**Background**

Servers with persistent memory copy the contents of up to twelve memory modules to flash when mains power fails. They need a local source of power while they do so. We need a rechargeable backup battery module: a battery pack, and a bracket that carries it in the server's drive tray. Service staff replace the pack with the server off and its lid open.

**Goals**

- Deliver 100 W for 90 s at a nominal 12 to 13.2 V. The server's regulators cut off at 10 V.
- Hold at least two full saves on one charge.
- Keep the cells below 60 °C during a save, with 35 °C air arriving from the front at 1.5 m/s.
- Let one person swap the pack with a cross-head screwdriver, leaving no loose parts. Any hand release must need no more than 20 N.
- Stay in place through a 25 g shock in any direction.
- Show status by lights visible from above.

**Constraints**

- Volume: 20,000 a year.
- The tray takes a body 101.6 mm wide. It has two catches a side, centred 28.5 and 108 mm behind the bay's front line and 8.5 mm above its floor. Each takes a lug within 10 x 6 mm that stands out 2 mm; the front pair also takes a stop that rises 2.2 mm above the lug.
- Room: 140 mm long, starting 5 mm ahead of the front line, and 40 mm high. Hands reach the bay from above and behind only.
- Mass: 330 g at most, bracket included.
- Two cable plugs arrive from the rear: a latching two-way power plug of 5.7 mm pitch, its latch worked from above, and a five-way signal plug of 2.0 mm pitch for clock, data, save, pack present and ground. The server's charger feeds the power plug and will be set to suit the cells.
- Housings must meet UL 94 V-0.
- The maker moulds plastics and assembles battery packs. Its moulds may have at most three slides and no lifters. Assembly is by hand, in fixtures.

The designer's answer:

## What one save asks for

One save is 100 W x 90 s = 2.5 Wh, so two saves need 5 Wh. The worst current comes at the cut-off: 100 W / 10 V = 10 A. The straps and the power header are sized for that; the board's tracks still have to be.

With the whole product taken as 0.28 kg, a 25 g shock gives 0.28 x 9.81 x 25 = 69 N. That is about 35 N at each end of the pack.

## Choosing cells and fitting them in the bay

| Choice | Option | Result |
|---|---|---|
| Chemistry | Three or four 3.6 V lithium-ion cells | 10.8 or 14.4 V, both outside the window |
| | **Four 3.2 V iron phosphate cells in series** | 12.8 V |
| Number | Eight cells, two in parallel | 320 g of cells alone, which leaves 10 g for the rest |
| | **Four 18650 cells** | 160 g; 12.8 V x 1.1 Ah = 14.1 Wh |
| Layout | Two layers of two | cells start 8.4 mm up, so their top is at 45 mm; the limit is 40 |
| | Two by two, end to end | 130 mm of cells plus a 14.8 mm header; the limit is 140 |
| | Four abreast, axes front to back | case 77.5 mm wide, 12 mm a side left for rails and guides, which take about 15 |
| | **Four in a row, axes across** | case 70 mm wide, cells 74.5 mm long |
| Board | Behind the cells | the front cell's lead must run 56 mm back |
| | **Under the cells** | all five straps drop straight into it |
| Holding | Latch only | a stray press frees the pack |
| | Screws only | nothing holds the pack until they are in |
| | **Front tongue, rear latch, one captive screw** | held at once, then secured |

The cells are rated at 30 A, three times the load. Axes across the case have a price: the front cell blocks most of the air.

## Current path without wires

Copper straps 0.3 mm thick join the cells. The end straps' 7 mm tails are the narrowest strap section under full current: 2.1 mm², or 4.8 A/mm² at 10 A. With no cooling, copper there warms about 0.11 K/s, or 10 K in a save. Plated steel of the same section would gain over 70 K.

Each tail passes through a slot in the board, folds under it and is soldered there, in sight and away from the cell. The link straps have 3.5 mm tails that only sense voltage and balance the cells.

The board is to carry the cell monitor with balancing, high-side switches, shunt, fuse with a second protector, processor and lights. Below the cells, its tall parts stand in tunnels between the cell troughs, which are up to 5 mm high and narrow upward. The cell ends lie ahead of the fuse, so film shields cover them behind the side openings.

## Heat: store it first, remove it later

I take 50 milliohms for the whole path, so 10 A makes 5 W. Over 90 s that is 450 J, which warms 160 g of cells by about 3 K at 1 J/gK. Air carries it off afterwards, in through eight nose windows and out through twenty top vents and the side openings. The nose windows lie above the bracket's front wall.

## Tongue in first, rear down

Hands can't reach the front, so the front joint has no fastener. A 24 x 2 mm tongue enters a slot in the bracket with 0.3 mm above it. At 35 N and a 2.3 mm lever, its root sees 80 N mm / 16 mm³ = 5 MPa.

Two 45 degree shoulders centre the pack, and two rear ramps draw it forward as it swings down. A barb on the release tab then snaps under a catch. Both faces are raked 15 degrees, so a pull draws them together. Pressing the tab turns it 6 degrees; the barb, 18.6 mm below the pivot, moves 1.9 mm against its 1.4 mm depth. A rib on the bracket's floor then stops the leg.

The M3 captive screw has a 4 mm shoulder that seats on a brass insert, so the plastic carries no preload. It lifts 5 mm, which clears its 4.5 mm thread, and a clip keeps it in the pack. To remove the pack, the user undoes the screw, presses the tab, lifts the ring by 6 degrees and draws the pack back.

## Pieces, and what their tools ask

At 20,000 a year, moulds and dies suit every made piece except the board and screw. Three slides a mould decide where openings and undercuts may face.

| Piece | Material | Process and its demands |
|---|---|---|
| Bracket | PC-ABS V0 | injection mould; slides for the front wall and each pair of lugs; rails cored from below, window under the catch |
| Cradle | PC-ABS V0, 60 MPa yield | injection mould; slides at both sides and the rear; ring and tab draw rearward |
| Cover | same grade | injection mould; three slides form windows and barbs |
| Base | same grade | two-plate mould |
| Collar | PC-ABS V0 | two-plate mould |
| Light pipes (2) | clear green PC | polished two-plate mould |
| Link straps (3), end straps (2) | nickel-plated copper strip | die-cut flat, tails folded in assembly |
| Board | FR-4, four layers | etched, drilled, placed; heavy copper outside |
| Insulating rings (4) | adhesive card | steel-rule die |
| Nose and end shields | PC V0 film | steel-rule die; round corners on the notched end shields |
| Tapes, label | PET | steel-rule die |
| Foam pads (2) | adhesive foam | steel-rule die |
| Captive screw | C10C steel, nickel plated | cold headed, thread and groove rolled |

Bought: cells, power header, thermistor, M3 insert, DIN 6799 clip, four 2.2 x 8 and two 2.2 x 6.5 tapping screws. The signal header is placed with the board's other components.

## Building it with live cells

1. Lay the cells head to tail in a fixture, put on the rings, weld the straps, and add shields and tapes.
2. Solder the power header and thermistor to the tested board. Fix it under the cradle with the two short screws.
3. Lower the cells into the troughs, with the tails through the slots. Fold and solder the tails, negative first. Bond the thermistor to the last cell.
4. Hook and screw on the base. Snap on the cover with its foam.
5. Add light pipes, label, collar, captive screw and clip.
6. Set the insert in the bracket, hook in the tongue, swing the pack down and run in the screw.

## Check against the brief

| Target | Verdict |
|---|---|
| 12 to 13.2 V nominal | met: 12.8 V |
| 100 W for 90 s above 10 V | to be tested, with aged cells |
| Two saves a charge | met: 14.1 Wh when new, about five |
| Cells under 60 °C | to be tested; about 38 °C estimated after one save |
| Release up to 20 N | open: estimated 9 to 11 N square to the pad, but 17 to 21 N straight down, so the pad has to lie flatter; then to be tested |
| 25 g shock | to be tested |
| Swap with one screwdriver, nothing loose | met: one cross-head screw, kept by a 7 mm clip under a 4.6 mm hole |
| Lights seen from above | pipes fitted; behaviour to be tested |
| Tray fit | met: 101.5 mm body after draft, 2 mm lugs at the given places |
| 140 x 40 mm | met: 122.8 mm over the tongue, 34 mm over the tab |
| 330 g | met: about 280 g; the 50 g left also has to cover the board's unmodelled components |
| Plugs | power: met, two-way at 5.7 mm pitch, from the rear, with the deck open over the latch; signal: a 13 mm wide rear opening is provided, fit of the header to be tested |
| V-0 housings | not shown yet: the grade's rating must hold at 0.8 mm, where the cradle's front wall thins at the cover's tabs; the light pipes are plain PC and need a clear V-0 grade |
| Three slides | met: three each for bracket, cradle and cover, none for the rest |

Weak spots I still have to close:

- Only about 75 mm² leads past the front cell. At 1.5 m/s and 15 K rise that carries 2 W, so saves in close succession build up heat. The five on one charge, uncooled, would bring the cells to about 49 °C; how soon they may then be recharged and used again has to be worked out.
- A 30 N press on the tab may reach about 50 MPa, above the 36 MPa (0.6 of yield) I would allow for repeated use. The tab's root has to be reshaped along with the pad before the mould is cut.
- The bracket's floor is soft at the screw. I estimate 1 mm of lift at 35 N if the tray pins the lugs, and about three times that if they slide. The buyer has to tell us which; if they slide, the ribs by the screw must be made stiffer.
- The board's other components aren't modelled yet, and the processor's firmware is still to be written.

design.py (build123d, millimetres) builds the pieces and their assembly, and ends with product, the parts list, where each made piece names the folder of its shop programs. Its other words: bodies: what moves as one, the first standing still; joins: how the copies of a body hold; joints: a tree, each at 0 in the pose drawn; after: joints that move first; holds_by: the pair that keeps a setting, or hand, or load; stops: copies that meet at the end of a range; order: each copy with the way it comes from, and how far; show: about six seconds of the product at work; stands: false if it is held, hung or bolted down; mounted: what a wall, door or bench holds; comes_out: pulls right out; part_of: the larger machine; limbs: a latch, tab or flap that bends as part of its piece; yearly: how many are made in a year; spec: the ratings, loads, sizes and flows of such a product; turn: leaves its place by turning; tools: tool points with their payload. Part 1 of 2:

FILE: design.py
"""NVDIMM-N backup battery module in its drive-tray bracket."""

from math import pi, radians, tan

from build123d import *


WALL, DRAFT, RIB_DRAFT, PLAY, EDGE_R, ROOT_R = 1.5, 1, 0.6, 0.3, 0.7, 0.4
LEAN = tan(radians(DRAFT))
UP, DOWN = (Align.CENTER, Align.CENTER, Align.MIN), (Align.CENTER, Align.CENTER, Align.MAX)

# Bracket
BRACKET_W, BRACKET_L, BRACKET_H = 101.6, 122, 14.5  # as wide as a 3.5 inch drive
RAIL_Z, LEDGE_Z, WELL_X = 3.2, 12.5, 42.4
FACE_Y, FLANGE_ZS, RIB_X, RIB_T, POST_W = 1, (6.4, 7.5), 13, 1.2, 2
GRILLE, GRILLE_PITCH, GRILLE_Z = 4.2, 6.6, 10.9
LUG_YS, LUG_Z, LUG_L, LUG_H, LUG_OUT, LUG_RIB = (28.5, 108), 8.5, 10, 6, 2, 1.2
BOSS_D, BOSS_Z, INSERT_D, INSERT_L = 8.4, 6, 4, 5.7
GUIDE_X, GUIDE_Z, GUIDE_YS, STOP_Y = 35.5, 3, (14, 110), 3
BEAM_Z, BEAM_RUN_OUT = 6.5, (29, 33)  # just under the plugs
RAMP_XS, RAMP_FOOT, RAMP_TOP = (12, 29), (117.6, 4.2), (121.2, 11)

# Cells: four 18650 in series
CELL_D, CELL_L, CELL_PITCH, CELL_Y, CELL_Z = 18.4, 65, 18.7, 15.5, 17.6
VOLTS, CUT_OFF, WATTS = 12.8, 10, 100  # twelve memory modules during a save
AMPS = WATTS / CUT_OFF
CAN_L, CAN_END_D, BUTTON_D = 63.8, 17.6, 6.6
CELL_YS = [CELL_Y + i * CELL_PITCH for i in range(4)]
VALLEYS = [y + CELL_PITCH / 2 for y in CELL_YS]
POCKET_R, TROUGH_R, TROUGH_REACH, TUNNEL_Z, CUSP_Z = 9.4, 10.7, 6.4, 11.8, 13.2
BAY_Y = CELL_YS[3] + TROUGH_REACH
STRAP_T, STRAP_W, STRAP_R, SLIT_W, SLIT_L = 0.3, 8, 1, 0.8, 5
SENSE_TAIL, POWER_TAIL, FOLD_R, FOOT = 3.5, 7, 0.5, 9  # each tail passes through the board and is folded under it
TAILS = [(-1, CELL_YS[0], POWER_TAIL), (1, CELL_YS[1], SENSE_TAIL), (-1, CELL_YS[1], SENSE_TAIL),
         (1, CELL_YS[3], SENSE_TAIL), (-1, CELL_YS[3], POWER_TAIL)]  # side, place and width, from pack minus up to pack plus
FOLD_X = CELL_L / 2 - FOLD_R
PAPER_T, TAPE_T, RING_BORE = 0.2, 0.1, 8
SHIELD, NOSE_TAPE = (62, PAPER_T, 15, 50), (38, TAPE_T, 27, 38)  # width, thickness, first angle, wrap
TAPE, TAPE_X, NOSE_TAPE_X = (7, 62, TAPE_T), -6.5, 11
FOAM, FOAM_X = (4, 60, 1.1), 24
SHIELD_NOTCH = (9, 3.8)  # width and depth, behind each upper side opening

# Case
HALF_W, NOSE_Y, NOSE_R, SEAM_Z, TOP_Z = 35, 3.5, 9.5, 18, 29
SLOPE_Y, STEP_Y, STEP_Z, COVER_Y, REBATE = 74.5, 80.5, 27, 89.5, (1.2, 0.7)
VENT, VENT_PITCH, VENT_ROWS, WINDOW, WINDOW_Z = 4, 8, (6, 8, 6), (4.6, 4.6), 24
DIMPLE_X, DIMPLE_YS = 30.5, (15, 86)
PORT_W, PORT_TIP, UPPER_PORT, LOWER_PORT, REAR_PORT = 8.2, 1, (26.8, 21.3), (9, 14.3), (25.2, 21.5)
SNAP_W, SNAP_T, SNAP_Z, SNAP_BARB, SNAP_X, SNAP_Y = 4.4, 1.1, 11, 0.5, 24, 84.7
DECK_X, DECK_Y, DECK_Z, REAR_Y = -14.7, 113.3, 21, 117
SILL_X, DECK_RIB_T, DECK_RIB_Z = 31, 1.3, 11
EDGE_Z, APRON_Y, SKIRT_Y, SKIRT_Z = 7.6, 5.3, 77, 2  # the board's edge lies open between apron and skirt
RING_X, RING_T, RING_OUT, EYE, EYE_Z, SCOOP = 22.5, 4, (12.2, 10.2), (9.3, 4.9), 23.2, (0, -4, 3)
TAB_Y, TAB_W, TAB_TS, TAB_ROOT, TAB_TIP, LEG_X = 98.6, 11.4, (1.9, 1.7), (-12.8, 21), (-21, 34), -22
BARB, BARB_Z, BARB_RAKE, LEG_T, LEG_Z, CATCH_GAP, TAB_WALL = 1.4, 4.9, 15, 1.8, 2.5, 0.4, 2.6
TAB_PIVOT, RELEASE_ANGLE = Vector(DECK_X - 0.6, 23.5), 6
HEEL = TAB_PIVOT + (Vector(LEG_X + LEG_T, LEG_Z) - TAB_PIVOT).rotate(Axis.Z, RELEASE_ANGLE)  # of the leg, with the tab pressed
CATCH_X, CATCH_YS = LEG_X - BARB - PLAY, (TAB_Y + 1.5, TAB_Y + TAB_W - 1.5)
LABEL_X, LABEL_Y, LABEL_T, LABEL_SLOT = (2.2, 32.5), (90, 106), 0.2, 3
LIGHTS, PIPE_D, LENS_D = [(5.2, 99.4), (5.2, 102.9)], 2, 2.8
TONGUE_W, TONGUE_T, TONGUE_Y, TONGUE_R = 24, 2, -0.8, 1.5
HOOK_Y, HOOK_W, HOOK_Z = 112.8, 4, 7

# Board and what stands on it
BOARD_Y, BOARD_Z, BOARD_T, TAIL_Z = APRON_Y + PLAY, 5.2, 1.6, 4
BOARD_TOP, TONGUE_Z = BOARD_Z + BOARD_T, BOARD_Z - TONGUE_T
SCREW_X, SCREW_L, BOARD_SCREW_L, SCREW_SEAT_Z, SCREW_HOLE, SCREW_PILOT = 24, 8, 6.5, 3.6, 2.5, 1.8
SCREWS = [(side * SCREW_X, y) for side in (-1, 1) for y in VALLEYS[::2]]
BOARD_SCREWS = [(side * SCREW_X, VALLEYS[1]) for side in (-1, 1)]  # these hold the board while the tails are soldered
SLOT_W, SLOT_MORE = STRAP_T + 2 * FOLD_R, 1.7
SLOTS = [(side * (CELL_L + STRAP_T) / 2, y, w + SLOT_MORE) for side, y, w in TAILS]
HEADER, HEADER_X, HEADER_PITCH = (8.35, 14.8, 12.5), -5.2, 5.7  # stock 5.7 mm pitch two-way header, a little narrower and lower than its opening
HEADER_Y, LATCH_PORT = DECK_Y - HEADER[1], (9.6, 13)  # the deck is open over the plug's latch
PIN_YS, PIN_HOLE, PEG_Y, PEG_D = (HEADER_Y - 1.1, HEADER_Y - 6.6), 1.8, HEADER_Y + 6.2, 3
SIGNAL_X, SIGNAL_PORT = 21, (13, 6)  # opening in the rear wall for a 2.0 mm pitch five-way header
BEAD_D, LEAD_XS, LEAD_HOLE = 2.4, (-0.9, 0.9), 0.7
BEAD = (18, CELL_YS[3] + (CELL_D + BEAD_D) / 2)  # level with the last cell's axis, where the open case lets it be bonded

# Captive shoulder screw, M3 x 0.5, tightened to 0.5 N m: the shoulder seats on the insert, so the plastic carries no preload
CAPTIVE, COLLAR_D, COLLAR_H, COLLAR_FLOOR = (5.5, 112.3), 8.6, 2.3, 1
HEAD_D, HEAD_H, CROSS, CROSS_DEPTH, CROSS_CORE = 5.6, 1.9, (3.7, 0.9), 1.8, (2.3, 1.6)  # ISO 4757 H2; the wings' ends stand upright
SHANK_D, THREAD_D, THREAD_L, PITCH, BLANK_D, CLEAR_D, RELIEF = 4, 3, 4.5, 0.5, 2.68, 4.6, (2.4, 0.8)
GROOVE_D, CLIP_D, CLIP_T, NICHE_R, SEAT_T, LIFT = 3.2, 7, 0.6, 4.1, 2.2, 5
HEAD_Z, SEAT_Z = DECK_Z + COLLAR_FLOOR, DECK_Z - SEAT_T
SHANK_L, CLIP_Z = HEAD_Z - BOSS_Z, SEAT_Z - LIFT - CLIP_T

# Removal: the rear is lifted by TILT, where the nose meets the front wall, then the pack is drawn back out of the slot
TILT, DRAW_BACK = 6, 40


def block(xs, ys, zs, mode=Mode.ADD):
    """A box between two values on each axis."""
    with Locations((min(xs), min(ys), min(zs))):
        return Box(*(abs(b - a) for a, b in (xs, ys, zs)), align=Align.MIN, mode=mode)


def edges_off(part, z):
    """The edges that don't lie at the parting height z."""
    return part.edges().filter_by(lambda edge: abs(edge.center().Z - z) > 0.01)


def drafted(xs, ys, z0, z1, r=0):
    """A box that has its full size at z0 and narrows toward z1, where r rounds it."""
    with BuildPart() as box:
        with BuildSketch(Plane((sum(xs) / 2, sum(ys) / 2, z0), x_dir=(1, 0, 0), z_dir=(0, 0, z1 - z0))):
            Rectangle(xs[1] - xs[0], ys[1] - ys[0])
        extrude(amount=abs(z1 - z0), taper=DRAFT)
        if r:
            fillet(edges_off(box, z0), r)
    return box.part


def dimples(places, d):
    """Shallow dishes in a face that looks up."""
    with Locations(*places):
        Cone(d / 4, d / 2, 0.4, align=DOWN, mode=Mode.SUBTRACT)


# ---------------------------------------------------------------- bracket
def guides(inset):
    # Shoulders at 45 degrees that lead the pack to the middle of the well, or with inset = WALL the room under them
    x, z, foot = GUIDE_X + inset, GUIDE_Z - 0.4 * inset, WALL - inset
    run = WELL_X + 0.3 - GUIDE_X
    with BuildPart() as shoulder:
        with BuildSketch(Plane.XZ):
            Polygon((x - (z - foot) * LEAN, foot), (x + run, foot), (x + run, z + run), (x, z), align=None)
        extrude(amount=-BRACKET_L)
        add(drafted((0, BRACKET_W), (GUIDE_YS[0] + inset, GUIDE_YS[1] - inset), 0, BRACKET_H), mode=Mode.INTERSECT)
        mirror(about=Plane.YZ)
    return shoulder.part


def rear_beam():
    # Three ribs that stiffen the floor at the screw, and two ramps that draw the pack forward as it swings down
    (full, end), (front, low) = BEAM_RUN_OUT, RAMP_FOOT
    with BuildPart() as beam:
        with BuildSketch(Plane.XZ):
            Polygon((-WELL_X - 0.3, WALL), (end, WALL), (full, BEAM_Z), (-WELL_X - 0.3, BEAM_Z), align=None)
        extrude(amount=-BRACKET_L)
        add(drafted((-BRACKET_W, BRACKET_W), (BRACKET_L - WALL - 0.2, BRACKET_L - 0.1), WALL, BEAM_Z), mode=Mode.INTERSECT)
        add(drafted((-WELL_X - 0.3, WELL_X + 0.3), (front, front + WALL), WALL, low))
        add(drafted((CAPTIVE[0] - WALL / 2, CAPTIVE[0] + WALL / 2), (CAPTIVE[1] + INSERT_D - 1, BRACKET_L - 1), WALL, BOSS_Z - 1))
        slope = Vector(0, *RAMP_TOP) - Vector(0, *RAMP_FOOT)
        for x in RAMP_XS:
            ramp = drafted((x - WALL / 2, x + WALL / 2), (front, BRACKET_L - 0.1), WALL, RAMP_TOP[1])
            add(ramp.solid().split(Plane((x, *RAMP_FOOT), z_dir=(0, slope.Z, -slope.Y))))
    return beam.part


def bracket_underside():
    # The room under both rails and their guides; a wall closes its rear end
    with BuildPart() as room:
        add(drafted((WELL_X + WALL, BRACKET_W / 2 - WALL), (FACE_Y + WALL, BRACKET_L - WALL), RAIL_Z, LEDGE_Z - WALL, ROOT_R))
        add(drafted((WELL_X + WALL - RAIL_Z * LEAN, BRACKET_W), (-20, BRACKET_L + 20), 0, RAIL_Z))
        mirror(about=Plane.YZ)
        add(guides(WALL))
    return room.part


def bracket_openings():
    """The twelve windows and the tongue's slot in the front wall."""
    with BuildSketch(Plane.XZ) as openings:
        with Locations((0, GRILLE_Z)), GridLocations(GRILLE_PITCH, 0, 12, 1):
            RectangleRounded(GRILLE, GRILLE, 0.4)
        Rectangle(TONGUE_W + 2 * PLAY, BOARD_Z + PLAY, align=(Align.CENTER, Align.MIN))
    return openings.sketch


def catch_window():
    """The room under the catch, whose face is raked like the barb's, so that a pull draws them together."""
    window = drafted((CATCH_X, CATCH_X + 2.2), (CATCH_YS[0] - 0.5, CATCH_YS[1] + 0.5), 0, 2 * BARB_Z)
    return window.solid().split(Plane((LEG_X, 0, BARB_Z + CATCH_GAP), z_dir=(-tan(radians(BARB_RAKE)), 0, -1)))


def make_bracket():
    half, well_ys = BRACKET_W / 2, (FACE_Y + WALL, BRACKET_L + 20)
    post, rib_out, rib_in = half - POST_W, RIB_X + RIB_T / 2, RIB_X - RIB_T / 2
    with BuildPart() as bracket:
        add(drafted((-half, half), (0, BRACKET_L), 0, BRACKET_H, EDGE_R))
        add(drafted((WALL - half, half - WALL), well_ys, BRACKET_H, LEDGE_Z, ROOT_R), mode=Mode.SUBTRACT)
        add(drafted((-WELL_X, WELL_X), well_ys, BRACKET_H, WALL, ROOT_R), mode=Mode.SUBTRACT)
        add(guides(0))
        add(rear_beam())
        add(bracket_underside(), mode=Mode.SUBTRACT)
        # Front wall: sunk panels between the corner posts, the flange and two upright ribs
        for xs in ((-post, -rib_out), (-rib_in, rib_in), (rib_out, post)):
            for zs in ((0, FLANGE_ZS[0]), (FLANGE_ZS[1], BRACKET_H)):
                block(xs, (0, FACE_Y), zs, Mode.SUBTRACT)
        extrude(bracket_openings(), -FACE_Y - WALL - 0.3, mode=Mode.SUBTRACT)
        block((-TONGUE_W / 2 - PLAY, TONGUE_W / 2 + PLAY), (0, 5), (0, WALL + ROOT_R), Mode.SUBTRACT)
        for x in (-RIB_X - WALL, RIB_X + WALL):  # stops for the pack's nose
            add(drafted((x - RIB_T / 2, x + RIB_T / 2), (FACE_Y + 1, STOP_Y), WALL, FLANGE_ZS[0]))
        dimples([(side * (half - 4.5), y, LEDGE_Z) for side in (-1, 1) for y in LUG_YS], 2.4)
        # C-shaped lugs for the drive tray; the front pair carries a stop post
        with BuildSketch(Plane.YZ.offset(half - 0.3), Plane.YZ.offset(-half - LUG_OUT)):
            with Locations(*[(y, LUG_Z) for y in LUG_YS]):
                RectangleRounded(LUG_L, LUG_H, 1.6)
                with Locations((-LUG_RIB, 0)):
                    RectangleRounded(LUG_L, LUG_H - 2 * LUG_RIB, 0.6, mode=Mode.SUBTRACT)
                with Locations((-LUG_L / 2, 0)):
                    Rectangle(3.2, LUG_H, mode=Mode.SUBTRACT)
            with Locations((LUG_YS[0] + 2.5, LUG_Z + LUG_H / 2 + 0.7)):
                Rectangle(WALL, 3)
        extrude(amount=LUG_OUT + 0.3)
        # Catch for the release tab, over a moulding window
        catch = drafted((CATCH_X - WALL, LEG_X - 0.1), CATCH_YS, WALL, BARB_Z + CATCH_GAP + 2.6)
        add(catch.solid().chamfer(1.6, None, catch.edges().group_by(Axis.Z)[-1].group_by(Axis.X)[-1]))
        add(catch_window(), mode=Mode.SUBTRACT)
        # Stop for the tab's leg, and the boss for the insert
        add(drafted((HEEL.X, HEEL.X + RIB_T), (TAB_Y - 1, TAB_Y + TAB_W), WALL, HEEL.Y + 1.5))
        with Locations((*CAPTIVE, 0)):
            Cone(BOSS_D / 2 + BOSS_Z * LEAN, BOSS_D / 2, BOSS_Z, align=UP)
            Cylinder(INSERT_D / 2, BOSS_Z, align=UP, mode=Mode.SUBTRACT)
        chamfer(bracket.edges(Select.ALL).filter_by(GeomType.CIRCLE).filter_by(lambda edge: abs(edge.radius - BOSS_D / 2) < 0.01), 0.8)
    return bracket.part


# ---------------------------------------------------------------- cover
def side_ports(base, tip, rear):
    """Triangular openings in the valleys between the cells; the last is half of one."""
    with BuildSketch(Plane.YZ) as ports:
        with Locations(*[(y, 0) for y in VALLEYS[:3]]):
            corners = [(-PORT_W / 2, base), (PORT_W / 2, base), (PORT_TIP / 2, tip), (-PORT_TIP / 2, tip)]
            Polygon(*(corners if tip > base else corners[::-1]), align=None)
        with Locations((VALLEYS[3], 0)):
            corners = [(-PORT_W / 2, rear[0]), (0, rear[0]), (0, rear[1]), (-PORT_TIP, rear[1])]
            Polygon(*(corners if tip > base else corners[::-1]), align=None)
        fillet(ports.vertices(), 0.3)
    return ports.sketch


def nose_windows():
    with BuildSketch(Plane.XZ) as windows:
        with Locations((0, WINDOW_Z)), GridLocations(VENT_PITCH, 0, 8, 1):
            RectangleRounded(*WINDOW, 0.9)
    return extrude(windows.sketch, -NOSE_Y - 6.5, taper=DRAFT, mode=Mode.PRIVATE)


def nose_crescent():
    """A shallow relief in each side face, along the round of the nose."""
    with BuildSketch(Plane.YZ) as crescent:
        with Locations((NOSE_Y + NOSE_R, TOP_Z - NOSE_R)):
            SlotArc(Edge.make_circle(NOSE_R - 2, start_angle=135, end_angle=172), 1.1)
    return crescent.sketch


def cover_body(inset):
    """The cover's outer form, or with inset = WALL the room in it."""
    with BuildPart() as body:
        with BuildSketch(Plane.YZ) as side:
            Polygon((NOSE_Y + inset, SEAM_Z), (COVER_Y + 1, SEAM_Z), (COVER_Y + 1, STEP_Z - inset), (STEP_Y - inset / 6, STEP_Z - inset),
                    (SLOPE_Y - inset / 6, TOP_Z - inset), (NOSE_Y + inset + (TOP_Z - SEAM_Z) * LEAN, TOP_Z - inset), align=None)
            fillet(side.vertices().filter_by_position(Axis.X, SLOPE_Y - 1, STEP_Y), 6)
            fillet(side.vertices().group_by(Axis.Y)[-1].sort_by(Axis.X)[0], NOSE_R - inset)
        extrude(amount=HALF_W, both=True)
        add(drafted((inset - HALF_W, HALF_W - inset), (0, COVER_Y - inset), SEAM_Z, TOP_Z + 1), mode=Mode.INTERSECT)
        fillet(edges_off(body, SEAM_Z).filter_by(lambda edge: abs(edge.center().X) > 1 or edge.center().Y > STEP_Y + 5), EDGE_R)
    return body.part


SNAPS = [Pos(side * SNAP_X, NOSE_Y) for side in (-1, 1)] + [Pos(side * HALF_W, SNAP_Y) * Rot(Z=side * 90) for side in (-1, 1)]


def snap_tab():
    # A barbed tab under the cover's rim, with the wall's outer face at y = 0
    out, tip = WALL, SNAP_Z - 2
    with BuildPart() as tab:
        with BuildSketch(Plane.YZ):
            Polygon((out, SEAM_Z), (out, SNAP_Z), (out - SNAP_BARB, SNAP_Z), (out - SNAP_BARB, SNAP_Z - 0.5), (out, tip),
                    (out + SNAP_T - 0.5, tip), (out + SNAP_T - 0.15, tip + 1), (out + SNAP_T, SEAM_Z), align=None)
        extrude(amount=SNAP_W / 2, both=True)
        add(drafted((-SNAP_W / 2, SNAP_W / 2), (0, 2 * WALL), SEAM_Z, tip), mode=Mode.INTERSECT)
    return tab.part


def make_cover():
    with BuildPart() as cover:
        add(cover_body(0))
        add(cover_body(WALL), mode=Mode.SUBTRACT)
        for place, rise in zip(SNAPS, (6, 6, 8, 8)):
            add(place * snap_tab())
            root = place * Pos(0, WALL + SNAP_T / 2 - 0.1, SEAM_Z) * Face.make_rect(SNAP_W, SNAP_T + 0.2)
            extrude(root, rise, taper=-DRAFT)
        for side in (-1, 1):
            block((side * (HALF_W - REBATE[0]), side * HALF_W), (0, COVER_Y), (TOP_Z - REBATE[1], TOP_Z), Mode.SUBTRACT)
            extrude(Pos(side * HALF_W, 0, 0) * side_ports(*UPPER_PORT, REAR_PORT), 2, dir=(-side, 0, 0), mode=Mode.SUBTRACT)
            extrude(Pos(side * HALF_W, 0, 0) * nose_crescent(), 0.5, dir=(-side, 0, 0), mode=Mode.SUBTRACT)
        add(nose_windows(), mode=Mode.SUBTRACT)
        with BuildSketch(Plane.XY.offset(TOP_Z)):
            for y, count in zip(VALLEYS, VENT_ROWS):
                with Locations((0, y)), GridLocations(VENT_PITCH, 0, count, 1):
                    RectangleRounded(VENT, VENT, 0.6)
        extrude(amount=-WALL, mode=Mode.SUBTRACT)
        dimples([(side * DIMPLE_X, y, z) for side in (-1, 1) for y, z in zip(DIMPLE_YS, (TOP_Z, STEP_Z))], 3.4)
    return cover.part


# ---------------------------------------------------------------- cradle
def cradle_body(inset):
    """The cradle's outer form, or with inset = WALL the room in it; sizes hold at the seam."""
    plan = [(-HALF_W, NOSE_Y), (HALF_W, NOSE_Y), (HALF_W, REAR_Y), (CAPTIVE[0], REAR_Y), (CAPTIVE[0], DECK_Y), (DECK_X, DECK_Y),
            (DECK_X - 0.3, COVER_Y), (-HALF_W, COVER_Y)]
    with BuildPart() as body:
        for z in (SKIRT_Z, DECK_Z - inset):
            with BuildSketch(Plane.XY.offset(z)):
                Polygon(*plan, align=None)
                offset(amount=(SEAM_Z - z) * LEAN - inset, kind=Kind.INTERSECTION)
        loft(ruled=True)
        fillet(edges_off(body, SKIRT_Z), ROOT_R if inset else EDGE_R)
    return body.part


def niche(r, z0, z1):
    # A U round the captive screw, open to the rear, that narrows from z0 to z1
    with BuildPart() as u:
        with BuildSketch(Plane((CAPTIVE[0], CAPTIVE[1] + 5, z0), x_dir=(0, 1, 0), z_dir=(0, 0, z1 - z0))):
            SlotCenterToCenter(10, 2 * r)
        extrude(amount=abs(z1 - z0), taper=RIB_DRAFT)
    return u.part


def troughs(r, z, front=NOSE_Y + 1):
    # The cells' bay above a scalloped line of radius r that is cut off level at z and runs on to the front wall
    with BuildSketch(Plane.YZ) as bay:
        with Locations(*[(y, CELL_Z) for y in CELL_YS]):
            Circle(r)
        with Locations((front, z)):
            Rectangle(BAY_Y - front, SEAM_Z, align=Align.MIN)
        with Locations((front, 0)):
            Rectangle(BAY_Y - front, SEAM_Z, align=Align.MIN, mode=Mode.INTERSECT)
    return extrude(bay.sketch, HALF_W - 1, both=True, mode=Mode.PRIVATE)

def snap_channel():
    # A nose tab slides unbent past the front cell in this channel, and springs only below it, in a window of the trough
    floor, land, back = WALL - SNAP_BARB - 0.1, SNAP_Z + 1.2, WALL + 2.4
    with BuildPart() as channel:
        with BuildSketch(Plane.YZ):
            Polygon((floor - 0.1, SEAM_Z), (floor, land + 1), (WALL, land), (WALL, EDGE_Z), (back, EDGE_Z), (back, SEAM_Z), align=None)
        extrude(amount=SNAP_W, both=True)
        add(drafted((-SNAP_W / 2 - 0.4, SNAP_W / 2 + 0.4), (0, back), SEAM_Z, EDGE_Z), mode=Mode.INTERSECT)
    return channel.part


def ring_eye(more=0):
    """The finger hole in the ring's front face."""
    with BuildSketch(Plane.XZ.offset(RING_T - REAR_Y)) as eye:
        with Locations((RING_X, EYE_Z)):
            Ellipse(EYE[0] + more, EYE[1] + more)
    return eye.sketch.face()


def ring_bore(more=0):
    """The finger hole, which flares to the rear."""
    return loft([ring_eye(more), Pos(0, RING_T + 1) * ring_eye(more + 0.3)], mode=Mode.PRIVATE)


def pull_ring():
    with BuildPart() as ring:
        with BuildSketch(Plane.XZ.offset(-REAR_Y)):
            with Locations((RING_X, DECK_Z)):
                Ellipse(*RING_OUT)
        extrude(amount=RING_T)
        for y, side in ((REAR_Y - RING_T + 0.2, 1), (REAR_Y - 0.25, -1)):
            split(bisect_by=Plane((0, y, DECK_Z), z_dir=(0, side, -LEAN)))
        fillet(ring.edges().filter_by(lambda edge: edge.length > 2 * RING_T), 1.2)
        split(bisect_by=Plane.XY.offset(DECK_Z))
    return ring.part


TAB_FACE = Plane((0, TAB_Y, DECK_Z), z_dir=(0, 1, -LEAN))


def release_tab():
    """Thumb pad, leg and barb. Pressing the pad bends it at the deck and swings the barb inward."""
    # The leg then meets a rib on the bracket's floor, which ends the travel and props the pad against a harder push
    root, tip = Vector(TAB_ROOT), Vector(TAB_TIP)
    along = (tip - root).normalized()
    low, high = (end + Vector(-along.Y, along.X) * t for end, t in zip((root, tip), TAB_TS))
    below = lambda x: low + (high - low) * ((x - low.X) / (high.X - low.X))
    crest = BARB_Z + BARB * tan(radians(BARB_RAKE))
    outline = [root + (2, -1), root + (2, 0), root, tip, high, below(LEG_X), (LEG_X, BARB_Z), (LEG_X - BARB, crest), (LEG_X - BARB, crest - 0.7),
               (LEG_X, LEG_Z), (LEG_X + LEG_T, LEG_Z), below(LEG_X + LEG_T), below(DECK_X + 0.4)]
    with BuildPart() as tab:
        for y, shrink in ((TAB_Y - 0.5, 0.01), (TAB_Y + TAB_W, 0.14)):
            with BuildSketch(Plane.XZ.offset(-y)) as section:
                Polygon(*outline, align=None)
                offset(amount=-shrink, kind=Kind.INTERSECTION)
                fillet(section.vertices().sort_by_distance(root)[0], 3)
        loft(ruled=True)
        split(bisect_by=TAB_FACE)
    return tab.part


def cradle_ports(side):
    """Openings in a side wall; the right one has a window for the base's hook as well."""
    with BuildSketch(Plane.YZ) as window:
        with Locations((HOOK_Y, HOOK_Z)):
            Rectangle(HOOK_W + 1, 2.2, align=(Align.CENTER, Align.MIN))
    return side_ports(*LOWER_PORT, LOWER_PORT) + window.sketch if side > 0 else side_ports(*LOWER_PORT, LOWER_PORT)


def rear_ports():
    # Openings for the two headers
    with BuildPart() as ports:
        block((HEADER_X - LATCH_PORT[0] / 2, HEADER_X + LATCH_PORT[0] / 2), (DECK_Y - WALL - 0.3, REAR_Y + 9), (SKIRT_Z, DECK_Z))
        block((HEADER_X, CAPTIVE[0]), (DECK_Y - WALL - 0.3, REAR_Y + 9), (SKIRT_Z, BOARD_TOP))
        block((SIGNAL_X - SIGNAL_PORT[0] / 2, SIGNAL_X + SIGNAL_PORT[0] / 2), (REAR_Y - WALL - 0.3, REAR_Y + 9), (SKIRT_Z, BOARD_TOP + SIGNAL_PORT[1]))
    return ports.part


def deck_ribs():
    # One rib across the deck's front edge and one aslant to the screw's niche carry the seat
    y = COVER_Y + 0.15 + DECK_RIB_T / 2
    corner = Vector(HALF_W - 1, y)
    ribs = []
    for start in (Vector(DECK_X + 1, y), Vector(CAPTIVE) + (corner - Vector(CAPTIVE)).normalized() * (NICHE_R + 0.8)):
        rib = drafted((0, (corner - start).length), (-DECK_RIB_T / 2, DECK_RIB_T / 2), DECK_Z - WALL, DECK_RIB_Z)
        ribs.append(Plane(start, x_dir=corner - start, z_dir=(0, 0, 1)) * rib)
    return ribs


def cradle_room():
    # Hollowed out from below: the inside, the screw's niche and the grooves for the cover's barbs
    with BuildPart() as room:
        add(cradle_body(WALL))
        add(niche(NICHE_R + 1.4, DECK_Z - WALL, BOSS_Z), mode=Mode.SUBTRACT)
        add(deck_ribs(), mode=Mode.SUBTRACT)
        add(ring_bore(WALL), mode=Mode.SUBTRACT)
        extrude(ring_eye(WALL), 6, dir=Vector(SCOOP).normalized(), mode=Mode.SUBTRACT)
        add(niche(NICHE_R + 0.1, BOSS_Z, SEAT_Z))
        add(niche(NICHE_R + 1.6, SKIRT_Z, BOARD_TOP))
        # The wall under the release tab is thicker, and holds the board down beside the power header
        add(drafted((DECK_X - 1, DECK_X + TAB_WALL), (COVER_Y - 1.2, DECK_Y), DECK_Z, BOARD_TOP + 0.2), mode=Mode.SUBTRACT)
        for place in SNAPS:
            groove = place * Pos(0, WALL, SKIRT_Z) * Face.make_rect(SNAP_W + 0.6, 2 * (SNAP_BARB + (SNAP_Z - SKIRT_Z) * LEAN))
            extrude(groove, SNAP_Z + 0.15 - SKIRT_Z, taper=DRAFT)
    return room.part


def cell_bay():
    # The room for the cells, with a way through the troughs for each strap's tail
    with BuildPart() as bay:
        add(troughs(POCKET_R, CUSP_Z))
        for side, y, w in TAILS:
            block((side * (FOLD_X - 0.5), side * HALF_W), (y - (w + SLOT_MORE) / 2, y + (w + SLOT_MORE) / 2), (BOARD_TOP, CELL_Z))
        add(drafted((WALL - HALF_W, HALF_W - WALL), (NOSE_Y + WALL, COVER_Y), SEAM_Z, 0), mode=Mode.INTERSECT)
        add([place * snap_channel() for place in SNAPS[:2]])
    return bay.part


def make_cradle():
    with BuildPart() as cradle:
        add(cradle_body(0))
        add(cradle_room(), mode=Mode.SUBTRACT)
        block((-40, 40), (0, COVER_Y + 0.1), (SEAM_Z, TOP_Z), Mode.SUBTRACT)
        block((-40, 40), (APRON_Y, SKIRT_Y), (0, EDGE_Z), Mode.SUBTRACT)
        block((-40, 40), (0, APRON_Y), (0, TONGUE_Z), Mode.SUBTRACT)
        # Tongue for the bracket's slot, at the foot of the front wall
        with BuildSketch(Plane.XY.offset(TONGUE_Z)) as tongue:
            with Locations((0, TONGUE_Y)):
                Rectangle(TONGUE_W, NOSE_Y - TONGUE_Y, align=(Align.CENTER, Align.MIN))
            fillet(tongue.vertices().group_by(Axis.Y)[0], TONGUE_R)
        extrude(amount=TONGUE_T)
        # Cell troughs, sills that tie them to the side walls, screw bosses, and a lip that shuts the slit before each tail
        add(troughs(TROUGH_R, TUNNEL_Z))
        for side in (-1, 1):
            block((side * SILL_X, side * (HALF_W - 1)), (CELL_Y, BAY_Y), (EDGE_Z, LOWER_PORT[0]))
        with Locations(*[(x, y, BOARD_TOP) for x, y in SCREWS + BOARD_SCREWS]):
            Cone(2.3, 2.4, TUNNEL_Z - BOARD_TOP, align=UP)
            Cylinder(SCREW_PILOT / 2, BOARD_Z + BOARD_SCREW_L - BOARD_TOP, align=UP, mode=Mode.SUBTRACT)
        with Locations(*[(x, y, BOARD_Z + BOARD_SCREW_L) for x, y in SCREWS + BOARD_SCREWS]):
            Cone(SCREW_PILOT / 2, 0.4, 0.6, align=UP, mode=Mode.SUBTRACT)
        for side, y, w in TAILS:
            block((side * (HALF_W - 2), side * (HALF_W - 0.7)), (y - w / 2 - 2, y + w / 2 + 2), (BOARD_TOP + 0.15, EDGE_Z + 0.1))
        add(cell_bay(), mode=Mode.SUBTRACT)
        for side in (-1, 1):
            extrude(Pos(side * (HALF_W + 1), 0, 0) * cradle_ports(side), 2.8, dir=(-side, 0, 0), mode=Mode.SUBTRACT)
        # Deck: screw seat, header openings, label recess, lights
        with Locations((*CAPTIVE, SEAT_Z)):
            Cylinder(COLLAR_D / 2 + 0.1, SEAT_T, align=UP)
            Cylinder(CLEAR_D / 2, SEAT_T, align=UP, mode=Mode.SUBTRACT)
        add(rear_ports(), mode=Mode.SUBTRACT)
        with BuildSketch(Plane.XY.offset(DECK_Z)), Locations((HEADER_X, DECK_Y)):
            RectangleRounded(LATCH_PORT[0], 2 * LATCH_PORT[1], 1)
        extrude(amount=SEAM_Z - DECK_Z, mode=Mode.SUBTRACT)
        block((LABEL_X[0] - 0.2, LABEL_X[1] + 0.2), (COVER_Y, LABEL_Y[1] + 0.2), (DECK_Z - LABEL_T, DECK_Z), Mode.SUBTRACT)
        with Locations(*[(x, y, SEAM_Z) for x, y in LIGHTS]):
            Cylinder(PIPE_D / 2, DECK_Z - SEAM_Z, align=UP, mode=Mode.SUBTRACT)
        # Pull ring over a finger scoop, and the release tab
        extrude(ring_eye(), 6, dir=Vector(SCOOP).normalized(), mode=Mode.SUBTRACT)
        add(pull_ring())
        add(ring_bore(), mode=Mode.SUBTRACT)
        add(release_tab())
    return cradle.part


# ---------------------------------------------------------------- base and board
def board_outline():
    """Flush with the case along the cells, inside its skirt further back, and notched for the screw's niche."""
    x, notch = HALF_W - WALL, NICHE_R + 1.7
    return [(-HALF_W, BOARD_Y), (HALF_W, BOARD_Y), (HALF_W, SKIRT_Y - PLAY), (x, SKIRT_Y - PLAY), (x, REAR_Y - WALL), (CAPTIVE[0] + notch, REAR_Y - WALL),
            (CAPTIVE[0] + notch, CAPTIVE[1] - notch), (CAPTIVE[0] - notch, CAPTIVE[1] - notch), (CAPTIVE[0] - notch, DECK_Y - WALL),
            (DECK_X + WALL, DECK_Y - WALL), (DECK_X + WALL, COVER_Y - WALL), (-x, COVER_Y - WALL), (-x, SKIRT_Y - PLAY), (-HALF_W, SKIRT_Y - PLAY)]


HOOK_CORNER = (HALF_W - WALL - 2.4, HOOK_Y - HOOK_W / 2 - 1.2)  # the board leaves this corner free


def base_room():
    with BuildPart() as room:
        with BuildSketch(Plane.XY.offset(2 * WALL)):
            Polygon(*board_outline(), align=None)
            offset(amount=-1.2, kind=Kind.INTERSECTION)
            with Locations(Vector(HOOK_CORNER) - (4, 5)):  # the rim stops short, so that the floor springs with the hook
                Rectangle(15, 15, align=Align.MIN)
            with Locations(*SCREWS):
                Circle(3.7, mode=Mode.SUBTRACT)
        extrude(amount=BOARD_Z)
        fillet(room.edges().group_by(Axis.Z)[0], ROOT_R)
    return room.part


def make_base():
    # A shallow tray that covers the board's underside
    edge = HALF_W - WALL
    with BuildPart() as base:
        for z in (WALL, BOARD_Z):
            with BuildSketch(Plane.XY.offset(z)):
                Polygon(*board_outline(), align=None)
                if z < BOARD_Z:
                    offset(amount=(z - BOARD_Z) * LEAN, kind=Kind.INTERSECTION)
        loft(ruled=True)
        fillet(edges_off(base, BOARD_Z), ROOT_R)
        add(base_room(), mode=Mode.SUBTRACT)
        with Locations(*[(x, y, WALL) for x, y in SCREWS]):
            Cylinder(2.4, SCREW_SEAT_Z - WALL, align=UP, mode=Mode.SUBTRACT)
            Cylinder(SCREW_HOLE / 2, BOARD_Z, align=UP, mode=Mode.SUBTRACT)
        # Hook for the window in the cradle's skirt
        with BuildSketch(Plane.XZ.offset(-HOOK_Y)):
            Polygon((edge - 1.3, 2 * WALL), (edge - 0.1, 2 * WALL), (edge - 0.1, HOOK_Z + PLAY), (edge + 0.65, HOOK_Z + PLAY), (edge + 0.65, HOOK_Z + 0.8),
                    (edge - 0.1, HOOK_Z + 2), (edge - 1.1, HOOK_Z + 2), align=None)
        extrude(amount=HOOK_W / 2, both=True)
    return base.part


def board_edge():
    with BuildSketch() as edge:
        Polygon(*board_outline(), align=None)
        with Locations(HOOK_CORNER):
            Rectangle(10, 10, align=Align.MIN, mode=Mode.SUBTRACT)
        fillet(edge.vertices(), 0.6)
    return edge.sketch


def make_board():
    with BuildPart() as board:
        with BuildSketch():
            add(board_edge())
            with Locations(*SCREWS, *BOARD_SCREWS):
                Circle(SCREW_HOLE / 2, mode=Mode.SUBTRACT)
            with Locations(*[(HEADER_X, y) for y in PIN_YS]):
                Circle(PIN_HOLE / 2, mode=Mode.SUBTRACT)
            with Locations((HEADER_X, PEG_Y)):
                Circle(PEG_D / 2, mode=Mode.SUBTRACT)
            with Locations(*[(BEAD[0] + x, BEAD[1]) for x in LEAD_XS]):
                Circle(LEAD_HOLE / 2, mode=Mode.SUBTRACT)
            for x, y, length in SLOTS:
                with Locations((x, y)):
                    SlotOverall(length, SLOT_W, 90, mode=Mode.SUBTRACT)
        extrude(amount=BOARD_T)
    return board.part


# ---------------------------------------------------------------- cell group
def make_cell():
    with BuildPart() as cell:
        Cylinder(CELL_D / 2, CAN_L, align=UP)
        chamfer(cell.edges().filter_by(GeomType.CIRCLE), (CELL_D - CAN_END_D) / 2)
        Cylinder(BUTTON_D / 2, CELL_L, align=UP)
    return cell.part


FOLD_DROP = CELL_Z - BOARD_Z - FOLD_R


def strap_outline(tail, span):
    """The flat strap. The tail hangs under the terminal at the origin; a link reaches span to the left, to the next cell."""
    half, tip = STRAP_W / 2, -FOLD_DROP - pi / 2 * (FOLD_R + STRAP_T / 2) - FOOT
    return [(-span - half, half, STRAP_R), (-span - half, -half, 0.2), (-tail / 2, -half, 0.2), (-tail / 2, tip, 0.5),
            (tail / 2, tip, 0.5), (tail / 2, -half, 0.2), (half, -half, 0.2), (half, half, STRAP_R)]


def rounded_outline(corners):
    """A face through corners (x, y, radius)."""
    with BuildSketch() as outline:
        with BuildLine():
            FilletPolyline(*[c[:2] for c in corners], radius=[c[2] for c in corners], close=True)
        make_face()
    return outline.sketch


def strap_blank(tail, span):
    # A slit at each terminal lets both halves lie flat on the can for welding
    with BuildPart() as blank:
        with BuildSketch():
            add(rounded_outline(strap_outline(tail, span)))
            with Locations(*{(0, 0), (-span, 0)}):
                SlotOverall(SLIT_L, SLIT_W, 0 if span else 90, mode=Mode.SUBTRACT)
        extrude(amount=STRAP_T)
    return blank.part


def strap(tail, span):
    # The tail's foot is folded onto a land under the board and soldered there, in sight and away from cell and cradle
    with BuildPart() as part:
        add(strap_blank(tail, span))
        split(bisect_by=Plane.XZ.offset(FOLD_DROP), keep=Keep.BOTTOM)
        revolve(part.faces().sort_by(Axis.Y)[0], Axis((0, -FOLD_DROP, -FOLD_R), (1, 0, 0)), 90)
        with BuildSketch(Plane.XZ.offset(FOLD_DROP + FOLD_R)) as foot:
            with Locations((0, -FOLD_R)):
                Rectangle(tail, FOOT, align=(Align.CENTER, Align.MAX))
            fillet(foot.vertices().group_by(Axis.Y)[0], 0.5)
        extrude(amount=STRAP_T)
    return part.part


def make_link_strap():
    return strap(SENSE_TAIL, CELL_PITCH)


def make_end_strap():
    return strap(POWER_TAIL, 0)


def end_shield_outline():
    """Covers straps and cell ends behind the side openings; the notches let the air out."""
    r, (w, depth) = CAN_END_D / 2, SHIELD_NOTCH
    end, low = 1.5 * CELL_PITCH + r, CUSP_Z + 0.1 - CELL_Z
    notches = [corner for x in (CELL_PITCH, 0, -CELL_PITCH) for corner in ((x + w / 2, r, 3), (x, r - depth, 1), (x - w / 2, r, 3))]
    return [(-end, low, 1), (end, low, 1), (end, r, r), *notches, (-end, r, r)]


def make_end_shield():
    with BuildPart() as shield:
        extrude(rounded_outline(end_shield_outline()), PAPER_T)
    return shield.part


def washer(d, bore, t):
    with BuildPart() as part:
        Cylinder(d / 2, t, align=UP)
        Hole(bore / 2)
    return part.part


def make_insulating_ring():
    return washer(CAN_END_D, RING_BORE, PAPER_T)


def wrap(r, width, t, first, angle):
    """A sheet laid round a cell whose axis is X; angles rise from the front."""
    with BuildPart() as part:
        with BuildSketch(Plane.XY.rotated((-first, 0, 0))):
            with Locations((0, -r - t / 2)):
                Rectangle(width, t)
        revolve(axis=Axis((0, 0, 0), (-1, 0, 0)), revolution_arc=angle)
    return part.part


def make_nose_shield():
    return wrap(CELL_D / 2, *SHIELD)


def make_nose_tape():
    return wrap(CELL_D / 2 + PAPER_T, *NOSE_TAPE)


def strip(w, length, t):
    with BuildPart() as part:
        with BuildSketch():
            RectangleRounded(w, length, 0.5)
        extrude(amount=t)
    return part.part


def make_binding_tape():
    return strip(*TAPE)


def make_foam_pad():
    return strip(*FOAM)


# ---------------------------------------------------------------- small pieces
def make_label():
    with BuildPart() as label:
        with BuildSketch():
            with Locations((LABEL_X[0], LABEL_Y[0])):
                RectangleRounded(LABEL_X[1] - LABEL_X[0], LABEL_Y[1] - LABEL_Y[0], 0.5, align=Align.MIN)
            SlotArc(Edge.make_line(*LIGHTS), LABEL_SLOT, mode=Mode.SUBTRACT)
        extrude(amount=LABEL_T)
    return label.part


PIPE_L = DECK_Z - LABEL_T - BOARD_TOP - 1.2


def make_light_pipe():
    with BuildPart() as pipe:
        with BuildSketch(Plane.XZ):
            Polygon((0, -PIPE_L), (0.8, -PIPE_L), (PIPE_D / 2 - 0.05, -WALL), (PIPE_D / 2 - 0.05, 0), (LENS_D / 2, 0), (LENS_D / 2, 0.4), (PIPE_D / 2, 0.6), (0, 0.6), align=None)
        revolve(axis=Axis.Z)
    return pipe.part


def make_collar():
    with BuildPart() as collar:
        Cylinder(COLLAR_D / 2, COLLAR_H, align=UP)
        fillet(collar.edges().sort_by(Axis.Z)[-1], 0.7)
        with Locations((0, 0, COLLAR_H)):
            CounterBoreHole(CLEAR_D / 2, HEAD_D / 2 + 0.1, COLLAR_H - COLLAR_FLOOR)
    return collar.part


def screw_head():
    """The head's profile from the shank round to the axis, with the cone at the middle of its recess."""
    floor = HEAD_H - CROSS_DEPTH
    return [(SHANK_D / 2, -0.2), (SHANK_D / 2 + 0.2, 0), (HEAD_D / 2, 0), (HEAD_D / 2, HEAD_H - 0.7), (HEAD_D / 2 - 0.25, HEAD_H - 0.3), (HEAD_D / 2 - 0.8, HEAD_H),
            (CROSS_CORE[0] / 2, HEAD_H), (CROSS_CORE[1] / 2, floor), (0, floor)]


def make_captive_screw():
    tip, groove = -SHANK_L - THREAD_L, CLIP_Z - HEAD_Z
    with BuildPart() as screw:
        with BuildSketch(Plane.XZ):
            Polygon((0, tip), (1.2, tip), (THREAD_D / 2, tip + 0.3), (THREAD_D / 2, -SHANK_L), (SHANK_D / 2, -SHANK_L), *screw_head(), align=None)
            for (d, w), top in ((RELIEF, -SHANK_L), ((GROOVE_D, CLIP_T + 0.05), groove + CLIP_T)):  # thread relief and clip groove
                with Locations((d / 2, top)):
                    Rectangle(SHANK_D, w, align=(Align.MIN, Align.MAX), mode=Mode.SUBTRACT)
        revolve(axis=Axis.Z)
        with BuildSketch(Plane.XY.offset(HEAD_H)):
            Rectangle(*CROSS)
            Rectangle(*CROSS, 90)
        extrude(amount=-CROSS_DEPTH, mode=Mode.SUBTRACT)
    return screw.part


def make_clip():
    with BuildPart() as clip:
        add(washer(CLIP_D, GROOVE_D, CLIP_T))
        block((-1.35, 1.35), (-CLIP_D, 0), (0, CLIP_T), Mode.SUBTRACT)
    return clip.part


def make_insert():
    with BuildPart() as insert:
        Cylinder(INSERT_D / 2, INSERT_L, align=DOWN)
        Hole(THREAD_D / 2)
    return insert.part


def make_case_screw(length=SCREW_L):
    with BuildPart() as screw:
        with BuildSketch(Plane.XZ):
            Polygon((0, -length), (0.2, -length), (1.1, 1.8 - length), (1.1, 0), (2.1, 0), (2.1, 1.1), (1.4, 1.8), (0, 1.8), align=None)
        revolve(axis=Axis.Z)
    return screw.part


def make_board_screw():
    return make_case_screw(BOARD_SCREW_L)

def make_power_header():
    # Two pins and a peg run down into the board, whose top is z = 0; the ramp on top takes the plug's latch
    w, _, h = HEADER
    with BuildPart() as header:
        block((-w / 2, w / 2), (HEADER_Y, DECK_Y), (0, h))
        for row, y in enumerate(PIN_YS):
            z = 3.3 + row * HEADER_PITCH
            block((-2.5, 2.5), (DECK_Y - 11.5, DECK_Y), (z - 2.5, z + 2.5), Mode.SUBTRACT)
            block((-0.55, 0.55), (y, DECK_Y - 2), (z - 0.55, z + 0.55))
            block((-0.55, 0.55), (y - 0.55, y + 0.55), (TAIL_Z - BOARD_TOP, z + 0.55))
        with Locations((0, PEG_Y)):
            Cylinder(PEG_D / 2 - 0.05, BOARD_TOP - TAIL_Z, align=DOWN)
        with BuildSketch(Plane.YZ):
            Polygon((DECK_Y - 4.5, h), (DECK_Y - 1, h), (DECK_Y - 3.7, h + 1.5), (DECK_Y - 4.5, h + 1.5), align=None)
        extrude(amount=1.7, both=True)
    return header.part


def make_thermistor():
    with BuildPart() as thermistor:
        with Locations((0, 0, CELL_Z)):
            Cylinder(BEAD_D / 2, 3.4, rotation=(0, 90, 0))
        with Locations(*[(x, 0, TAIL_Z) for x in LEAD_XS]):
            Cylinder(0.2, CELL_Z - TAIL_Z, align=UP)
    return thermistor.part


if __name__ == "__main__":
    cell, ring, link, end = make_cell(), make_insulating_ring(), make_link_strap(), make_end_strap()
    foam, pipe, shield, case_screw, board_screw = make_foam_pad(), make_light_pipe(), make_end_shield(), make_case_screw(), make_board_screw()
    cells = [Pos(0, y, CELL_Z) * Rot(Y=90 * (-1) ** i) * Pos(Z=-CELL_L / 2) for i, y in enumerate(CELL_YS)]
    on_end = lambda side, y: Pos(side * CELL_L / 2, y, CELL_Z) * Rot(Z=90 - 90 * side) * Plane.YZ.location
    straps = [on_end(side, y) for side, y, _ in TAILS]
    assembly = Compound(children=[
        Pos() * make_bracket(),  # Bracket-1
        Pos(*CAPTIVE, BOSS_Z) * make_insert(),  # Insert-1
        Pos() * make_cradle(),  # Cradle-1
        Pos() * make_cover(),  # Cover-1
        Pos() * make_base(),  # Base-1
        Pos(Z=BOARD_Z) * make_board(),  # Board-1
        Pos(HEADER_X, 0, BOARD_TOP) * make_power_header(),  # Power header-1
        Pos(*BEAD) * make_thermistor(),  # Thermistor-1
        *[place * cell for place in cells],  # Cell
        *[place * Pos(Z=CAN_L) * ring for place in cells],  # Insulating ring
        *[place * link for place in straps[1:4]],  # Link strap
        *[place * end for place in straps[::4]],  # End strap
        *[on_end(side, VALLEYS[1]) * Pos(Z=STRAP_T) * shield for side in (-1, 1)],  # End shield
        Pos(0, CELL_Y, CELL_Z) * make_nose_shield(),  # Nose shield-1
        Pos(NOSE_TAPE_X, CELL_Y, CELL_Z) * make_nose_tape(),  # Nose tape-1
        Pos(TAPE_X, VALLEYS[1], CELL_Z + CELL_D / 2) * make_binding_tape(),  # Binding tape-1
        *[Pos(side * FOAM_X, VALLEYS[1], TOP_Z - WALL - FOAM[2]) * foam for side in (-1, 1)],  # Foam pad
        *[Pos(x, y, SCREW_SEAT_Z) * Rot(X=180) * case_screw for x, y in SCREWS],  # Case screw
        *[Pos(x, y, BOARD_Z) * Rot(X=180) * board_screw for x, y in BOARD_SCREWS],  # Board screw
        *[Pos(x, y, DECK_Z - LABEL_T) * pipe for x, y in LIGHTS],  # Light pipe
        Pos(Z=DECK_Z - LABEL_T) * make_label(),  # Label-1
        Pos(*CAPTIVE, DECK_Z) * make_collar(),  # Collar-1
        Pos(*CAPTIVE, HEAD_Z) * make_captive_screw(),  # Captive screw-1
        Pos(*CAPTIVE, CLIP_Z) * make_clip(),  # Clip-1
    ])


def copies(name, count):
    return [f"{name}-{i + 1}" for i in range(count)]


def made(name, material, finish, **more):
    return {name: {"folder": name.lower().replace(" ", "_"), "material": material, "finish": finish, **more}}


CELL_GROUP = [*copies("Cell", 4), *copies("Insulating ring", 4), *copies("Link strap", 3), *copies("End strap", 2), *copies("End shield", 2), "Nose shield-1", "Nose tape-1", "Binding tape-1"]
WELDS = [("End strap-1", 1), ("Link strap-1", 1), ("Link strap-1", 2), ("Link strap-2", 2), ("Link strap-2", 3), ("Link strap-3", 3), ("Link strap-3", 4), ("End strap-2", 4)]
TOE, UNDONE, RISE = [0, BOARD_Y, 6], 360 * LIFT / PITCH, tan(radians(TILT))
REMOVAL = {"screw": UNDONE, "release": RELEASE_ANGLE, "pack.turn": TILT, "pack.slide": DRAW_BACK}

product = {
    "name": "NVDIMM-N backup battery module",
    "yearly": 20000,
    "part_of": "server",
    "stands": False,
    "mounted": ["Bracket-1"],  # by its four lugs, in the drive tray
    "pieces": {
        **made("Bracket", "PC-ABS V0", "#b4b4b7 plastic"),
        **made("Cradle", "PC-ABS V0", "#2c2c31 plastic"),  # this, cover and base in a grade that yields at 60 MPa, for the tab, ring and snaps
        **made("Cover", "PC-ABS V0", "#3c3d44 plastic"),
        **made("Base", "PC-ABS V0", "#2c2c31 plastic"),
        **made("Collar", "PC-ABS V0", "#86b4e0 plastic"),
        **made("Light pipe", "PC", "clear green"),
        **made("Board", "FR4", "green"),
        **made("Link strap", "copper", "nickel", set=True),  # strip that is bought plated
        **made("End strap", "copper", "nickel", set=True),  # strip that is bought plated
        **made("Insulating ring", "card", "white card"),  # fish paper
        **made("Nose shield", "PC V0", "#ece4e6 plastic"),
        **made("End shield", "PC V0", "#ece4e6 plastic"),
        **made("Nose tape", "PET", "#f08c1e plastic"),
        **made("Binding tape", "PET", "#f08c1e plastic"),
        **made("Foam pad", "foam", "#e8e6e2 plastic"),  # flame-retardant polyurethane
        **made("Label", "PET", "#566072 plastic"),
        **made("Captive screw", "cold-heading steel C10C", "nickel"),
        # The material is the can's, the finish the sleeve's
        "Cell": {"bought": "18650 LiFePO4 cell 3.2 V 1100 mAh 30 A", "material": "steel DC01", "finish": "#7a2a78 plastic", "grams": 40},
        "Power header": {"bought": "right-angle latching power header 5.7 mm pitch 2 way 23 A", "material": "PA6 V0", "finish": "#dcdde2 plastic", "grams": 3},
        "Thermistor": {"bought": "NTC thermistor 10k, epoxy bead", "finish": "black plastic", "grams": 0.1},
        "Case screw": {"bought": "TAPPING 2.2x8"},
        "Board screw": {"bought": "TAPPING 2.2x6.5"},
        "Insert": {"bought": "INSERT M3x5.7"},
        "Clip": {"bought": "DIN6799 3.2"},
    },
    "bodies": {
        "bracket": ["Bracket-1", "Insert-1"],
        "pack": ["Cradle-1", "Cover-1", "Base-1", "Board-1", "Power header-1", "Thermistor-1", "Label-1", "Collar-1", *CELL_GROUP,
                 *copies("Foam pad", 2), *copies("Case screw", 4), *copies("Board screw", 2), *copies("Light pipe", 2)],
        "screw": ["Captive screw-1", "Clip-1"],
    },
    "joins": [
        ["Insert-1", "Bracket-1", "press"],  # knurled and heat-set
        ["Cover-1", "Cradle-1", "snap"],
        ["Base-1", "Cradle-1", "snap"],
        ["Clip-1", "Captive screw-1", "snap"],
        *[[name, f"Cell-{i}", "weld"] for name, i in WELDS],  # laser spot welds
        *[[name, "Board-1", "solder"] for name in (*copies("Link strap", 3), *copies("End strap", 2), "Power header-1", "Thermistor-1")],
        *[[f"Insulating ring-{i}", f"Cell-{i}", "glue"] for i in range(1, 5)],
        *[[name, "Cradle-1", "glue"] for name in (*copies("Cell", 4), "Label-1")],
        *[[name, "Cover-1", "glue"] for name in copies("Foam pad", 2)],
        *[[name, "Cradle-1", "glue"] for name in copies("Light pipe", 2)],
        ["Thermistor-1", "Cell-4", "glue"],
        *[[f"End shield-{i}", name, "glue"] for i, names in ((1, ["Link strap-2", *copies("End strap", 2)]), (2, ["Link strap-1", "Link strap-3"])) for name in names],
        ["Nose shield-1", "Cell-1", "glue"],
        ["Nose tape-1", "Nose shield-1", "glue"],
        *[["Binding tape-1", name, "glue"] for name in copies("Cell", 4)],
    ],
    "joints": [
        # Seated, the pack is kept by catch and screw; tilted, it hangs by its ring from a finger
        {"name": "pack", "type": "turn-slide", "on": "bracket", "moves": "pack", "at": TOE, "axis": [0, 1, RISE], "about": [1, 0, 0],
         "range": {"slide": [0, DRAW_BACK], "turn": [0, TILT]}, "after": {"screw": UNDONE, "release": RELEASE_ANGLE, "pack.turn": TILT}, "comes_out": True, "holds_by": ["Cradle-1", "Bracket-1"]},
        # The screw is guided and kept by the pack, but its thread runs in the bracket's insert
        {"name": "screw", "type": "screw", "on": "pack", "moves": "screw", "at": [*CAPTIVE, HEAD_Z], "axis": [0, 0, 1], "pitch": PITCH, "range": [0, UNDONE]},
    ],
    # The deck's corner gives with the tab, which lightens the press
    "limbs": [{"name": "release", "of": "Cradle-1", "box": [[-24, TAB_Y - 1, SKIRT_Z], [TAB_PIVOT.X, TAB_Y + TAB_W + 1, 36]],
               "at": [TAB_PIVOT.X, TAB_Y + TAB_W / 2, TAB_PIVOT.Y], "axis": [0, -1, 0], "range": [0, RELEASE_ANGLE]}],
    "stops": [{"joint": "screw", "at": UNDONE, "between": ["Clip-1", "Cradle-1"]},
              {"joint": "pack.turn", "at": TILT, "between": ["Cradle-1", "Bracket-1"]},
              {"joint": "release", "at": RELEASE_ANGLE, "between": ["release", "Bracket-1"]}],
